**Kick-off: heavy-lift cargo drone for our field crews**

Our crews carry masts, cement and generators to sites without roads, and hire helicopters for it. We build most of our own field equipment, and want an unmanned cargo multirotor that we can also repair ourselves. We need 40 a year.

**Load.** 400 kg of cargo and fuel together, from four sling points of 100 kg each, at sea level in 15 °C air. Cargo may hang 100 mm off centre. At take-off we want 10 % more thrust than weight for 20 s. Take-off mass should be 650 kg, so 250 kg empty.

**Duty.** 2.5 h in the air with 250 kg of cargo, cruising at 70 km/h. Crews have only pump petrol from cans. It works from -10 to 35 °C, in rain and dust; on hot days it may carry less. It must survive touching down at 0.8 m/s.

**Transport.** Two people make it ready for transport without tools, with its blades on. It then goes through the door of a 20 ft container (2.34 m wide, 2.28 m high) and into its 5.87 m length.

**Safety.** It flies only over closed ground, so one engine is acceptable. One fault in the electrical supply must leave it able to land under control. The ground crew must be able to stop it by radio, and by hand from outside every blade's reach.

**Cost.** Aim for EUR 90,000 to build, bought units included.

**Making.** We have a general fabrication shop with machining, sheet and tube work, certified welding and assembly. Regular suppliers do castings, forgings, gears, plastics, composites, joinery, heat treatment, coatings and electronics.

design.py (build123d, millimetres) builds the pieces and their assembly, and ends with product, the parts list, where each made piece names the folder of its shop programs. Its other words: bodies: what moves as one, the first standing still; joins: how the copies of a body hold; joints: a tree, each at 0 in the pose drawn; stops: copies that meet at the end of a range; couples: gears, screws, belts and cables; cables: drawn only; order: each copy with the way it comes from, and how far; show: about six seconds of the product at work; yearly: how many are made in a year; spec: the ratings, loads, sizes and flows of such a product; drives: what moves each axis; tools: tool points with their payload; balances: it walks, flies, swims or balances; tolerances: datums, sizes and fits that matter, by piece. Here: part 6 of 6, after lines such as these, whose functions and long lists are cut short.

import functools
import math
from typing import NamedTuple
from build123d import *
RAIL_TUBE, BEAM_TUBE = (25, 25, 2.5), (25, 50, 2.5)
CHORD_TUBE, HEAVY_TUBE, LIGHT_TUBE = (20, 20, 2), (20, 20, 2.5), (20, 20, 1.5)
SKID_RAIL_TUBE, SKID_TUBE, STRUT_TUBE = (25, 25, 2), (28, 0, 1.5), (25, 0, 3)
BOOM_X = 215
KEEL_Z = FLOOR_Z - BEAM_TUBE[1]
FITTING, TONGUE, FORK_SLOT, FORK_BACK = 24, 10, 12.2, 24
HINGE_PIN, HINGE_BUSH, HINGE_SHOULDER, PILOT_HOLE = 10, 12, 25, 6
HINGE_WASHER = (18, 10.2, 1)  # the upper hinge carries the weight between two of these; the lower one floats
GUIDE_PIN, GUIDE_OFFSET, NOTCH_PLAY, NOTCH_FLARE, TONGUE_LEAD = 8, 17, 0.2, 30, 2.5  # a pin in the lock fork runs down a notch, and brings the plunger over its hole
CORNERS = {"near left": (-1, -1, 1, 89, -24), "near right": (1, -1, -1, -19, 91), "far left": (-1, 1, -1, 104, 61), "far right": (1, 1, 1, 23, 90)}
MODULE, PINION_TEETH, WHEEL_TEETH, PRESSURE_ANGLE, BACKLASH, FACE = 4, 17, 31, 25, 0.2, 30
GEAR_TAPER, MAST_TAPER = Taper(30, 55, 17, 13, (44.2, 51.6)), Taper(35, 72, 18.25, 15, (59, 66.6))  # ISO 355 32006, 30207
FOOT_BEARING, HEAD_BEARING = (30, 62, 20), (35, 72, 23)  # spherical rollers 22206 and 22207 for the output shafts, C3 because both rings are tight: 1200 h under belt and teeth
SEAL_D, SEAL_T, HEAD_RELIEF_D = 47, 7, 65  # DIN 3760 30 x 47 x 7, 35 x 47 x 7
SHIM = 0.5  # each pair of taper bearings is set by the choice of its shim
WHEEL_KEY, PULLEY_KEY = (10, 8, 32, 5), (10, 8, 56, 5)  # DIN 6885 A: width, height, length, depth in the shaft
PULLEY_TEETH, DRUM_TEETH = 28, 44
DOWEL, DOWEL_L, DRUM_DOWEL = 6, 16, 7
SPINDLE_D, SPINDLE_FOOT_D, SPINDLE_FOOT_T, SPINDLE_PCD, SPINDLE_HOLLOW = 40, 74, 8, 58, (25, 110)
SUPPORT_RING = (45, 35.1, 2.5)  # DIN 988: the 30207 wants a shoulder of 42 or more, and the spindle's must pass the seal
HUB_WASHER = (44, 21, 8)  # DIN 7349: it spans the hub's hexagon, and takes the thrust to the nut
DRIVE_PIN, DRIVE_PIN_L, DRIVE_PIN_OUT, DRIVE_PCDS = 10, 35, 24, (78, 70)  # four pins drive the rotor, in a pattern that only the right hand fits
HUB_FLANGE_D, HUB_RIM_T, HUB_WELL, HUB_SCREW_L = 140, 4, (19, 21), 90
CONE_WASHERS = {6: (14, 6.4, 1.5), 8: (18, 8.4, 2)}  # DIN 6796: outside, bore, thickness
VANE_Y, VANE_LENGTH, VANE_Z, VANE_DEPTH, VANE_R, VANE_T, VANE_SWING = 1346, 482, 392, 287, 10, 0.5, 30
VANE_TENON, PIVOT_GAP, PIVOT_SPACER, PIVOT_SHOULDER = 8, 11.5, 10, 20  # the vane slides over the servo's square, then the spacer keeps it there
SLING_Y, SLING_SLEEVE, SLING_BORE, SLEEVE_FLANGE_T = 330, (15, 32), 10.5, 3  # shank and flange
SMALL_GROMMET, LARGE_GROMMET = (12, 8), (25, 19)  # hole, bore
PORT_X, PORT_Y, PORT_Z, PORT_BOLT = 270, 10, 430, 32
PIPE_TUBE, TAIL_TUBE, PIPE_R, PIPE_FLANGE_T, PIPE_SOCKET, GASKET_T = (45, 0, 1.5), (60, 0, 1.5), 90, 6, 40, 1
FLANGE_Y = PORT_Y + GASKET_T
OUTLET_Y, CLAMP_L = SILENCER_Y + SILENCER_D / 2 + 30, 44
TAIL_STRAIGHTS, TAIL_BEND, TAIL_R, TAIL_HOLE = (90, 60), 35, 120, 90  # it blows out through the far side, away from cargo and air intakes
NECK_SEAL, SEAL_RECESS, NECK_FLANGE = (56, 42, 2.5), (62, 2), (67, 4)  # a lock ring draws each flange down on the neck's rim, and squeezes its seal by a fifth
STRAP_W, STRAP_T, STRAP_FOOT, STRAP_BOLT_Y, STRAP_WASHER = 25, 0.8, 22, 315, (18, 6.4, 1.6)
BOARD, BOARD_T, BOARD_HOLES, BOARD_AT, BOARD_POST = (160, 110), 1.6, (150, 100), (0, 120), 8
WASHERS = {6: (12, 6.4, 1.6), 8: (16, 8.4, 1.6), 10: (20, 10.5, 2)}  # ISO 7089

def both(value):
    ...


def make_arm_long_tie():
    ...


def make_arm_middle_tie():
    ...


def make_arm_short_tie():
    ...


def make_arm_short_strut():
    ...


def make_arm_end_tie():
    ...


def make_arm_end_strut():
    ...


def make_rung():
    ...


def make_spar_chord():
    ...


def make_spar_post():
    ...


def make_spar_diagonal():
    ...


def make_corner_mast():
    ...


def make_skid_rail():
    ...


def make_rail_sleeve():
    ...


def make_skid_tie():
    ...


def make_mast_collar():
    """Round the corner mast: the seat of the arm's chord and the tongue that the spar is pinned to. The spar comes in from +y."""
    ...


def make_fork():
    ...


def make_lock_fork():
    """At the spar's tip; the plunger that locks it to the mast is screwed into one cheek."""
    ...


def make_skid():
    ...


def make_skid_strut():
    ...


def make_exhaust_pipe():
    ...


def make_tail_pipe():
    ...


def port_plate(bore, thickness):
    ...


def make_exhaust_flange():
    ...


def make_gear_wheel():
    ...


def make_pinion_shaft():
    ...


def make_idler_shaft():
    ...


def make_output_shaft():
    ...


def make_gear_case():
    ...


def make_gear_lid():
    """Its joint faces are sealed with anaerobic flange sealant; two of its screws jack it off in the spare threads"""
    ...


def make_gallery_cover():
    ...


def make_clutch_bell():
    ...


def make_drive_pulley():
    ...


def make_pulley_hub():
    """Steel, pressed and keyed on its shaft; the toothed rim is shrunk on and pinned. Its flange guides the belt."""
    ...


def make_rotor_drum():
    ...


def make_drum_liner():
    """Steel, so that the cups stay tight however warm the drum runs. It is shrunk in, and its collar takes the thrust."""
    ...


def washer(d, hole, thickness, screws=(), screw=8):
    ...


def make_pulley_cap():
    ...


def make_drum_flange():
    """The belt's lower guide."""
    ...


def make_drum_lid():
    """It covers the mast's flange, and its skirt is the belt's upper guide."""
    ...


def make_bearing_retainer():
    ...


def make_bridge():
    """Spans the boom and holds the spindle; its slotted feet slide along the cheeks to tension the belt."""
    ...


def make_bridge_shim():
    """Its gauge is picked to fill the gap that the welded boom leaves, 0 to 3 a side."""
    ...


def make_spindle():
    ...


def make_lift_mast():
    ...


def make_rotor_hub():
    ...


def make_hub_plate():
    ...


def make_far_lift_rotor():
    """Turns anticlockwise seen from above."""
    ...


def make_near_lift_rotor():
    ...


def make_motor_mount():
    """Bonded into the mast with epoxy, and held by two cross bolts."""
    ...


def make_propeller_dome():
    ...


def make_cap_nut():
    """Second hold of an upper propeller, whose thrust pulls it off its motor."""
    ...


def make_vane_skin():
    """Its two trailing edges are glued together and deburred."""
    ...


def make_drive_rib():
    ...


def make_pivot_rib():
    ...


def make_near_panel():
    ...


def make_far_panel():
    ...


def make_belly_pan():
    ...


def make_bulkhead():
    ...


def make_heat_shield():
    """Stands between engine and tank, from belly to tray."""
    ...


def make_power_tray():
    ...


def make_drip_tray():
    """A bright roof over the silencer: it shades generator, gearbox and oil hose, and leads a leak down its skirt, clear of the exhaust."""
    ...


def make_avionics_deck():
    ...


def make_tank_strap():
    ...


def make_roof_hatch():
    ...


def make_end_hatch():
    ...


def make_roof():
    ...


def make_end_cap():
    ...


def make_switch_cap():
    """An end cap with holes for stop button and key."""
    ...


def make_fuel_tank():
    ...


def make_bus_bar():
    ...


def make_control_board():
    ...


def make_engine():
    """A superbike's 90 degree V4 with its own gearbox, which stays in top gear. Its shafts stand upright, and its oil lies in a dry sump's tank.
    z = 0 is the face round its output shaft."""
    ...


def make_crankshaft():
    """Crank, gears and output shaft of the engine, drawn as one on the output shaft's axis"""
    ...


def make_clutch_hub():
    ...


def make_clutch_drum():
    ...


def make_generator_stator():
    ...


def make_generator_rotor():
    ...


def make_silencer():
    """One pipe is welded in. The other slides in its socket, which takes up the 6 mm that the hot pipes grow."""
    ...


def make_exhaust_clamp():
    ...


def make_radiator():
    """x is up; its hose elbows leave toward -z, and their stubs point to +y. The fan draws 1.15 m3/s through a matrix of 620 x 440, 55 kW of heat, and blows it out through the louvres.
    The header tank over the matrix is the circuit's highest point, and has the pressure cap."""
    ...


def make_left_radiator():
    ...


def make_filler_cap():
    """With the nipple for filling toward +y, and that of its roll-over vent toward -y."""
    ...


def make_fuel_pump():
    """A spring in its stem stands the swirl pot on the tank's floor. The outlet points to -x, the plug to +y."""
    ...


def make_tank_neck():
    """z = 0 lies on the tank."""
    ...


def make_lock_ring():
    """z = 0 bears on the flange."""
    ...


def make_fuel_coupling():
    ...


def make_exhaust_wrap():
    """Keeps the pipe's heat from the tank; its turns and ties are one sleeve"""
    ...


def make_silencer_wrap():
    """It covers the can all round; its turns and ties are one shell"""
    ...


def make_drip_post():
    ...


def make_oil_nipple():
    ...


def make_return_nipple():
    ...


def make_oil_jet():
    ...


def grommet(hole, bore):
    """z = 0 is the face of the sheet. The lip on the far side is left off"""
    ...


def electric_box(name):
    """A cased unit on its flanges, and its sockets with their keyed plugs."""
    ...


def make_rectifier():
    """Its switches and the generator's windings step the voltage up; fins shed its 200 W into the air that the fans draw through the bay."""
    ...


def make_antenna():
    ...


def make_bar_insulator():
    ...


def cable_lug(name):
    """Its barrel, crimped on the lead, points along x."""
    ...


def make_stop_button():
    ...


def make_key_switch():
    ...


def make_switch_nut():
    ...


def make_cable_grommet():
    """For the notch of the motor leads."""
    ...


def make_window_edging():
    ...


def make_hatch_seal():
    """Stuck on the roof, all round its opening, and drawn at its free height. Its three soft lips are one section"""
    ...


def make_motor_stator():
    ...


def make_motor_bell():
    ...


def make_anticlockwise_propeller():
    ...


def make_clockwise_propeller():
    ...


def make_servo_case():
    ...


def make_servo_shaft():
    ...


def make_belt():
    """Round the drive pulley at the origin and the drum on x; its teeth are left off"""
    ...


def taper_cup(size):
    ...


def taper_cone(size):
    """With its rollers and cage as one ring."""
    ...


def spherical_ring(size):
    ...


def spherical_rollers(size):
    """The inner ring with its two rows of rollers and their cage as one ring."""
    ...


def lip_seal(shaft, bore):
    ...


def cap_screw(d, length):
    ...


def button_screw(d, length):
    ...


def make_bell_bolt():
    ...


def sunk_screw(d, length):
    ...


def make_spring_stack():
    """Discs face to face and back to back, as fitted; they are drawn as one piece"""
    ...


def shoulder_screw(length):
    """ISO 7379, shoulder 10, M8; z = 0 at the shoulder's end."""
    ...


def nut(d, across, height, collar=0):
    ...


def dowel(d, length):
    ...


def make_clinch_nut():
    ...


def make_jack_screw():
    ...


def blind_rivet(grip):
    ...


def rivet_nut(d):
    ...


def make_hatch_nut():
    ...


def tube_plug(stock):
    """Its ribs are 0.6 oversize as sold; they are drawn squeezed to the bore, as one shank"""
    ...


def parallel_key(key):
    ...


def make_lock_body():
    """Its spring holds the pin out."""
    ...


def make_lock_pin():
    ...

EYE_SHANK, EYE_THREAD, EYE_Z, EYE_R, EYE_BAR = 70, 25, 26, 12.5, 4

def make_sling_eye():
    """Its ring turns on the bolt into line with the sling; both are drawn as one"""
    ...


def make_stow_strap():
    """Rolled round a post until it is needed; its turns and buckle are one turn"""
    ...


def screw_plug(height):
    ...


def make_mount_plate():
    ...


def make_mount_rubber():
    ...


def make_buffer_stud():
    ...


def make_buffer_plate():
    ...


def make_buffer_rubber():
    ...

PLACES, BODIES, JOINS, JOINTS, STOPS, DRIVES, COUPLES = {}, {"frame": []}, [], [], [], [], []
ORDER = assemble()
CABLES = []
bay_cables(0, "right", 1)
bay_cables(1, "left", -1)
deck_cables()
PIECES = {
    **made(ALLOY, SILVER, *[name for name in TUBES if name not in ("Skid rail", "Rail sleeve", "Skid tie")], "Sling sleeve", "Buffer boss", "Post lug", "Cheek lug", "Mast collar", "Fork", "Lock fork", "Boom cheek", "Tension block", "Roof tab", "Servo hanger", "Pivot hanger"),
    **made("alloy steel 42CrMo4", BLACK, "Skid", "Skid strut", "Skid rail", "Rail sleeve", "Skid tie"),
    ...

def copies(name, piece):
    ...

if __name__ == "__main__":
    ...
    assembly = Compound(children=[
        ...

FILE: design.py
        *copies("Arm short strut", make_arm_short_strut()),  # Arm short strut
        *copies("Arm end strut", make_arm_end_strut()),  # Arm end strut
        *copies("Arm long tie", make_arm_long_tie()),  # Arm long tie
        *copies("Arm middle tie", make_arm_middle_tie()),  # Arm middle tie
        *copies("Arm short tie", make_arm_short_tie()),  # Arm short tie
        *copies("Arm end tie", make_arm_end_tie()),  # Arm end tie
        *copies("Rung", make_rung()),  # Rung
        *copies("Post plug", tube_plug(RAIL_TUBE)),  # Post plug
        *copies("Ladder plug", tube_plug(LIGHT_TUBE)),  # Ladder plug
        *copies("Hinge bush", washer(HINGE_BUSH, HINGE_PIN + 0.03, TONGUE)),  # Hinge bush
        *copies("Sling nut", nut(10, 16, 8.4, 3)),  # Sling nut
        *copies("Strap nut", rivet_nut(6)),  # Strap nut
        *copies("Cover nut", rivet_nut(4)),  # Cover nut
        *copies("Near panel", make_near_panel()),  # Near panel
        *copies("Rivet", blind_rivet(3.4)),  # Rivet
        *copies("Cable grommet", make_cable_grommet()),  # Cable grommet
        *copies("Far panel", make_far_panel()),  # Far panel
        *copies("Window edging", make_window_edging()),  # Window edging
        *copies("Mount plate", make_mount_plate()),  # Mount plate
        *copies("Mount rubber", make_mount_rubber()),  # Mount rubber
        *copies("Screw M8x60", cap_screw(8, 60)),  # Screw M8x60
        *copies("Belly pan", make_belly_pan()),  # Belly pan
        *copies("Small grommet", grommet(*SMALL_GROMMET)),  # Small grommet
        *copies("Antenna", make_antenna()),  # Antenna
        *copies("Ground sensor", electric_box("Ground sensor")),  # Ground sensor
        *copies("Screw M4x14", button_screw(4, 14)),  # Screw M4x14
        *copies("Sling eye", make_sling_eye()),  # Sling eye
        *copies("Washer M10", washer(*WASHERS[10])),  # Washer M10
        *copies("Buffer plate", make_buffer_plate()),  # Buffer plate
        *copies("Buffer rubber", make_buffer_rubber()),  # Buffer rubber
        *copies("Buffer stud", make_buffer_stud()),  # Buffer stud
        *copies("Skid rail", make_skid_rail()),  # Skid rail
        *copies("Skid tie", make_skid_tie()),  # Skid tie
        *copies("Skid strut", make_skid_strut()),  # Skid strut
        *copies("Skid", make_skid()),  # Skid
        *copies("Rail sleeve", make_rail_sleeve()),  # Rail sleeve
        *copies("Skid plug", tube_plug(SKID_TUBE)),  # Skid plug
        *copies("Rail plug", tube_plug(SKID_RAIL_TUBE)),  # Rail plug
        *copies("Nut M8", nut(8, 13, 6.8, 2.4)),  # Nut M8
        *copies("Engine", make_engine()),  # Engine
        *copies("Crankshaft", make_crankshaft()),  # Crankshaft
        *copies("Clutch hub", make_clutch_hub()),  # Clutch hub
        *copies("Clutch drum", make_clutch_drum()),  # Clutch drum
        *copies("Silencer", make_silencer()),  # Silencer
        *copies("Tail pipe", make_tail_pipe()),  # Tail pipe
        *copies("Exhaust clamp", make_exhaust_clamp()),  # Exhaust clamp
        *copies("Exhaust pipe", make_exhaust_pipe()),  # Exhaust pipe
        *copies("Exhaust flange", make_exhaust_flange()),  # Exhaust flange
        *copies("Exhaust gasket", port_plate(PIPE_TUBE[0] - 2 * PIPE_TUBE[2], GASKET_T)),  # Exhaust gasket
        *copies("Screw M8x20", cap_screw(8, 20)),  # Screw M8x20
        *copies("Exhaust wrap", make_exhaust_wrap()),  # Exhaust wrap
        *copies("Silencer wrap", make_silencer_wrap()),  # Silencer wrap
        *copies("Drip post", make_drip_post()),  # Drip post
        *copies("Drip tray", make_drip_tray()),  # Drip tray
        *copies("Clutch bell", make_clutch_bell()),  # Clutch bell
        *copies("Gear case", make_gear_case()),  # Gear case
        *copies("Gear lid", make_gear_lid()),  # Gear lid
        *copies("Shaft seal", lip_seal(GEAR_TAPER.bore, SEAL_D)),  # Shaft seal
        *copies("Drain plug", screw_plug(3)),  # Drain plug
        *copies("Dowel", dowel(DOWEL, DOWEL_L)),  # Dowel
        *copies("Oil nipple", make_oil_nipple()),  # Oil nipple
        *copies("Return nipple", make_return_nipple()),  # Return nipple
        *copies("Oil jet", make_oil_jet()),  # Oil jet
        *copies("Gallery cover", make_gallery_cover()),  # Gallery cover
        *copies("Pulley seal", lip_seal(HEAD_BEARING[0], SEAL_D)),  # Pulley seal
        *copies("Screw M6x100", cap_screw(6, 100)),  # Screw M6x100
        *copies("Bell bolt", make_bell_bolt()),  # Bell bolt
        *copies("Generator stator", make_generator_stator()),  # Generator stator
        *copies("Generator rotor", make_generator_rotor()),  # Generator rotor
        *copies("Cup shim", washer(GEAR_TAPER.d - 0.1, 45, SHIM)),  # Cup shim
        *copies("Output shaft", make_output_shaft()),  # Output shaft
        *copies("Bearing cup", taper_cup(GEAR_TAPER)),  # Bearing cup
        *copies("Bearing cone", taper_cone(GEAR_TAPER)),  # Bearing cone
        *copies("Foot ring", spherical_ring(FOOT_BEARING)),  # Foot ring
        *copies("Foot rollers", spherical_rollers(FOOT_BEARING)),  # Foot rollers
        *copies("Head ring", spherical_ring(HEAD_BEARING)),  # Head ring
        *copies("Head rollers", spherical_rollers(HEAD_BEARING)),  # Head rollers
        *copies("Gear wheel", make_gear_wheel()),  # Gear wheel
        *copies("Wheel key", parallel_key(WHEEL_KEY)),  # Wheel key
        *copies("Idler shaft", make_idler_shaft()),  # Idler shaft
        *copies("Pinion shaft", make_pinion_shaft()),  # Pinion shaft
        *copies("Screw M6x16", cap_screw(6, 16)),  # Screw M6x16
        *copies("Breather", screw_plug(14)),  # Breather
        *copies("Pulley key", parallel_key(PULLEY_KEY)),  # Pulley key
        *copies("Drive pulley", make_drive_pulley()),  # Drive pulley
        *copies("Pulley hub", make_pulley_hub()),  # Pulley hub
        *copies("Stop button", make_stop_button()),  # Stop button
        *copies("Key switch", make_key_switch()),  # Key switch
        *copies("Fuel coupling", make_fuel_coupling()),  # Fuel coupling
        *copies("Switch nut", make_switch_nut()),  # Switch nut
        *copies("Bridge", make_bridge()),  # Bridge
        *copies("Spindle", make_spindle()),  # Spindle
        *copies("Rotor drum", make_rotor_drum()),  # Rotor drum
        *copies("Drum liner", make_drum_liner()),  # Drum liner
        *copies("Mast cup", taper_cup(MAST_TAPER)),  # Mast cup
        *copies("Mast cone", taper_cone(MAST_TAPER)),  # Mast cone
        *copies("Screw M8x25", cap_screw(8, 25)),  # Screw M8x25
        *copies("Support ring", washer(*SUPPORT_RING)),  # Support ring
        *copies("Drum seal", lip_seal(SPINDLE_D, MAST_TAPER.d)),  # Drum seal
        *copies("Drum flange", make_drum_flange()),  # Drum flange
        *copies("Screw M4x10", cap_screw(4, 10)),  # Screw M4x10
        *copies("Spindle shim", washer(18, 12.1, SHIM)),  # Spindle shim
        *copies("Bearing retainer", make_bearing_retainer()),  # Bearing retainer
        *copies("Screw M12x25", cap_screw(12, 25)),  # Screw M12x25
        *copies("Lift mast", make_lift_mast()),  # Lift mast
        *copies("Bridge shim", make_bridge_shim()),  # Bridge shim
        *copies("Screw M10x35", cap_screw(10, 35)),  # Screw M10x35
        *copies("Belt", make_belt()),  # Belt
        *copies("Jack screw", make_jack_screw()),  # Jack screw
        *copies("Plain nut M8", nut(8, 13, 6.8)),  # Plain nut M8
        *copies("Pulley cap", make_pulley_cap()),  # Pulley cap
        *copies("Screw M10x25", button_screw(10, 25)),  # Screw M10x25
        *copies("Drum lid", make_drum_lid()),  # Drum lid
        *copies("Screw M6x30", button_screw(6, 30)),  # Screw M6x30
        *copies("Rotor hub", make_rotor_hub()),  # Rotor hub
        *copies("Drive pin", dowel(DRIVE_PIN, DRIVE_PIN_L)),  # Drive pin
        *copies("Hub washer", washer(*HUB_WASHER)),  # Hub washer
        *copies("Nut M20", nut(20, 30, 18, 6)),  # Nut M20
        *copies("Near lift rotor", make_near_lift_rotor()),  # Near lift rotor
        *copies("Hub plate", make_hub_plate()),  # Hub plate
        *copies("Hub screw", sunk_screw(8, HUB_SCREW_L)),  # Hub screw
        *copies("Spring stack", make_spring_stack()),  # Spring stack
        *copies("Far lift rotor", make_far_lift_rotor()),  # Far lift rotor
        *copies("Fuel tank", make_fuel_tank()),  # Fuel tank
        *copies("Heat shield", make_heat_shield()),  # Heat shield
        *copies("Fuel pump", make_fuel_pump()),  # Fuel pump
        *copies("Filler cap", make_filler_cap()),  # Filler cap
        *copies("Tank neck", make_tank_neck()),  # Tank neck
        *copies("Neck seal", washer(*NECK_SEAL)),  # Neck seal
        *copies("Lock ring", make_lock_ring()),  # Lock ring
        *copies("Tank strap", make_tank_strap()),  # Tank strap
        *copies("Strap washer", washer(*STRAP_WASHER)),  # Strap washer
        *copies("Bulkhead", make_bulkhead()),  # Bulkhead
        *copies("Radiator", make_radiator()),  # Radiator
        *copies("Left radiator", make_left_radiator()),  # Left radiator
        *copies("Screw M6x10", button_screw(6, 10)),  # Screw M6x10
        *copies("Large grommet", grommet(*LARGE_GROMMET)),  # Large grommet
        *copies("Cover screw", button_screw(4, 12)),  # Cover screw
        *copies("Power tray", make_power_tray()),  # Power tray
        *copies("Clinch nut", make_clinch_nut()),  # Clinch nut
        *copies("Buffer battery", electric_box("Buffer battery")),  # Buffer battery
        *copies("Rectifier", make_rectifier()),  # Rectifier
        *copies("Converter", electric_box("Converter")),  # Converter
        *copies("Main fuse", electric_box("Main fuse")),  # Main fuse
        *copies("Contactor", electric_box("Contactor")),  # Contactor
        *copies("Fuse block", electric_box("Fuse block")),  # Fuse block
        *copies("Speed controller", electric_box("Speed controller")),  # Speed controller
        *copies("Screw M4x8", button_screw(4, 8)),  # Screw M4x8
        *copies("Bar insulator", make_bar_insulator()),  # Bar insulator
        *copies("Bus bar", make_bus_bar()),  # Bus bar
        *copies("Main lug", cable_lug("Main lug")),  # Main lug
        *copies("Feed lug", cable_lug("Feed lug")),  # Feed lug
        *copies("Fan lug", cable_lug("Fan lug")),  # Fan lug
        *copies("Washer M6", washer(*WASHERS[6])),  # Washer M6
        *copies("Washer M8", washer(*WASHERS[8])),  # Washer M8
        *copies("Conical washer M6", washer(*CONE_WASHERS[6])),  # Conical washer M6
        *copies("Conical washer M8", washer(*CONE_WASHERS[8])),  # Conical washer M8
        *copies("Plain nut M6", nut(6, 10, 5.2)),  # Plain nut M6
        *copies("Avionics deck", make_avionics_deck()),  # Avionics deck
        *copies("Standoff", washer(4.2, 3, BOARD_POST)),  # Standoff
        *copies("Flight controller", electric_box("Flight controller")),  # Flight controller
        *copies("Satellite receiver", electric_box("Satellite receiver")),  # Satellite receiver
        *copies("Radio modem", electric_box("Radio modem")),  # Radio modem
        *copies("Engine controller", electric_box("Engine controller")),  # Engine controller
        *copies("Starter battery", electric_box("Starter battery")),  # Starter battery
        *copies("Control board", make_control_board()),  # Control board
        *copies("Screw M3x6", cap_screw(3, 6)),  # Screw M3x6
        *copies("Servo case", make_servo_case()),  # Servo case
        *copies("Servo shaft", make_servo_shaft()),  # Servo shaft
        *copies("Vane skin", make_vane_skin()),  # Vane skin
        *copies("Drive rib", make_drive_rib()),  # Drive rib
        *copies("Pivot rib", make_pivot_rib()),  # Pivot rib
        *copies("Pivot spacer", washer(16, HINGE_PIN + 0.2, PIVOT_SPACER)),  # Pivot spacer
        *copies("Pivot screw", shoulder_screw(PIVOT_SHOULDER)),  # Pivot screw
        *copies("Fork", make_fork()),  # Fork
        *copies("Corner mast", make_corner_mast()),  # Corner mast
        *copies("Mast collar", make_mast_collar()),  # Mast collar
        *copies("Hinge screw", shoulder_screw(HINGE_SHOULDER)),  # Hinge screw
        *copies("Hinge washer", washer(*HINGE_WASHER)),  # Hinge washer
        *copies("Spar chord", make_spar_chord()),  # Spar chord
        *copies("Spar post", make_spar_post()),  # Spar post
        *copies("Spar diagonal", make_spar_diagonal()),  # Spar diagonal
        *copies("Lock fork", make_lock_fork()),  # Lock fork
        *copies("Guide pin", dowel(GUIDE_PIN, FITTING)),  # Guide pin
        *copies("Lock pin", make_lock_pin()),  # Lock pin
        *copies("Lock body", make_lock_body()),  # Lock body
        *copies("Motor stator", make_motor_stator()),  # Motor stator
        *copies("Motor bell", make_motor_bell()),  # Motor bell
        *copies("Motor mount", make_motor_mount()),  # Motor mount
        *copies("Screw M4x12", cap_screw(4, 12)),  # Screw M4x12
        *copies("Screw M5x35", cap_screw(5, 35)),  # Screw M5x35
        *copies("Nut M5", nut(5, 8, 4.7, 1.5)),  # Nut M5
        *copies("Anticlockwise propeller", make_anticlockwise_propeller()),  # Anticlockwise propeller
        *copies("Propeller dome", make_propeller_dome()),  # Propeller dome
        *copies("Screw M4x30", cap_screw(4, 30)),  # Screw M4x30
        *copies("Cap nut", make_cap_nut()),  # Cap nut
        *copies("Clockwise propeller", make_clockwise_propeller()),  # Clockwise propeller
        *copies("Nut M10", nut(10, 16, 8.4, 3)),  # Nut M10
        *copies("Stow strap", make_stow_strap()),  # Stow strap
        *copies("Roof", make_roof()),  # Roof
        *copies("Roof hatch", make_roof_hatch()),  # Roof hatch
        *copies("Hatch nut", make_hatch_nut()),  # Hatch nut
        *copies("Hatch seal", make_hatch_seal()),  # Hatch seal
        *copies("Hatch screw", button_screw(4, 12)),  # Hatch screw
        *copies("End cap", make_end_cap()),  # End cap
        *copies("Switch cap", make_switch_cap()),  # Switch cap
        *copies("End hatch", make_end_hatch()),  # End hatch
    ])

CONTROL_ROTORS = [f"{name} {level} rotor" for name in CORNERS for level in ("upper", "lower")]


def flying(turns, yaw):
    """The lift rotors so many turns on, the control rotors twice as many, and the vanes set to yaw."""
    return {"crankshaft": -360 * turns * WHEEL_TEETH / PINION_TEETH * DRUM_TEETH / PULLEY_TEETH, **{name: 720 * turns for name in CONTROL_ROTORS}, **{f"{name} vane": yaw * row[1] for name, row in CORNERS.items()}}


product = {
    "name": "Heavy-lift cargo drone",
    "yearly": 40,
    "pieces": PIECES,
    "bodies": BODIES,
    "joins": JOINS,
    "joints": JOINTS,
    "stops": STOPS,
    "couples": COUPLES,
    # The pulley's dowel holes are drilled and reamed through the hub's flange once the rim is shrunk on.
    # Those of drum and case are drilled and reamed through mast and bell, each screwed down on its spigot, before any bearing or seal goes in; each pair is then marked, parted and washed.
    "tolerances": {"together": [["Pulley hub", "Drive pulley"], ["Lift mast", "Rotor drum"], ["Clutch bell", "Gear case"]]},
    "drives": DRIVES,
    "tools": [{"on": f"Sling eye-{k}", "at": [x, y, KEEL_Z - SLEEVE_FLANGE_T - EYE_Z - EYE_R], "payload_kg": 100} for k, (x, y) in enumerate([(x, y) for x in both(BOOM_X) for y in both(SLING_Y)], 1)],
    "balances": True,
    "cables": CABLES,
    "order": ORDER,
    "show": [{"move": flying(turns, yaw), "seconds": 1.5, "steady": True} for turns, yaw in ((1, 0), (2.5, VANE_SWING), (4.5, -VANE_SWING), (6, 0))],
    "spec": {"grams": 250000, "volts": 48, "flows": [{"of": "exhaust gas", "bar": 0.2, "in": [x, FLANGE_Y + PIPE_FLANGE_T, PORT_Z], "out": [0, OUTLET_Y + TAIL_STRAIGHTS[0], PORT_Z], "bore": 40} for x in both(PORT_X)]},
}
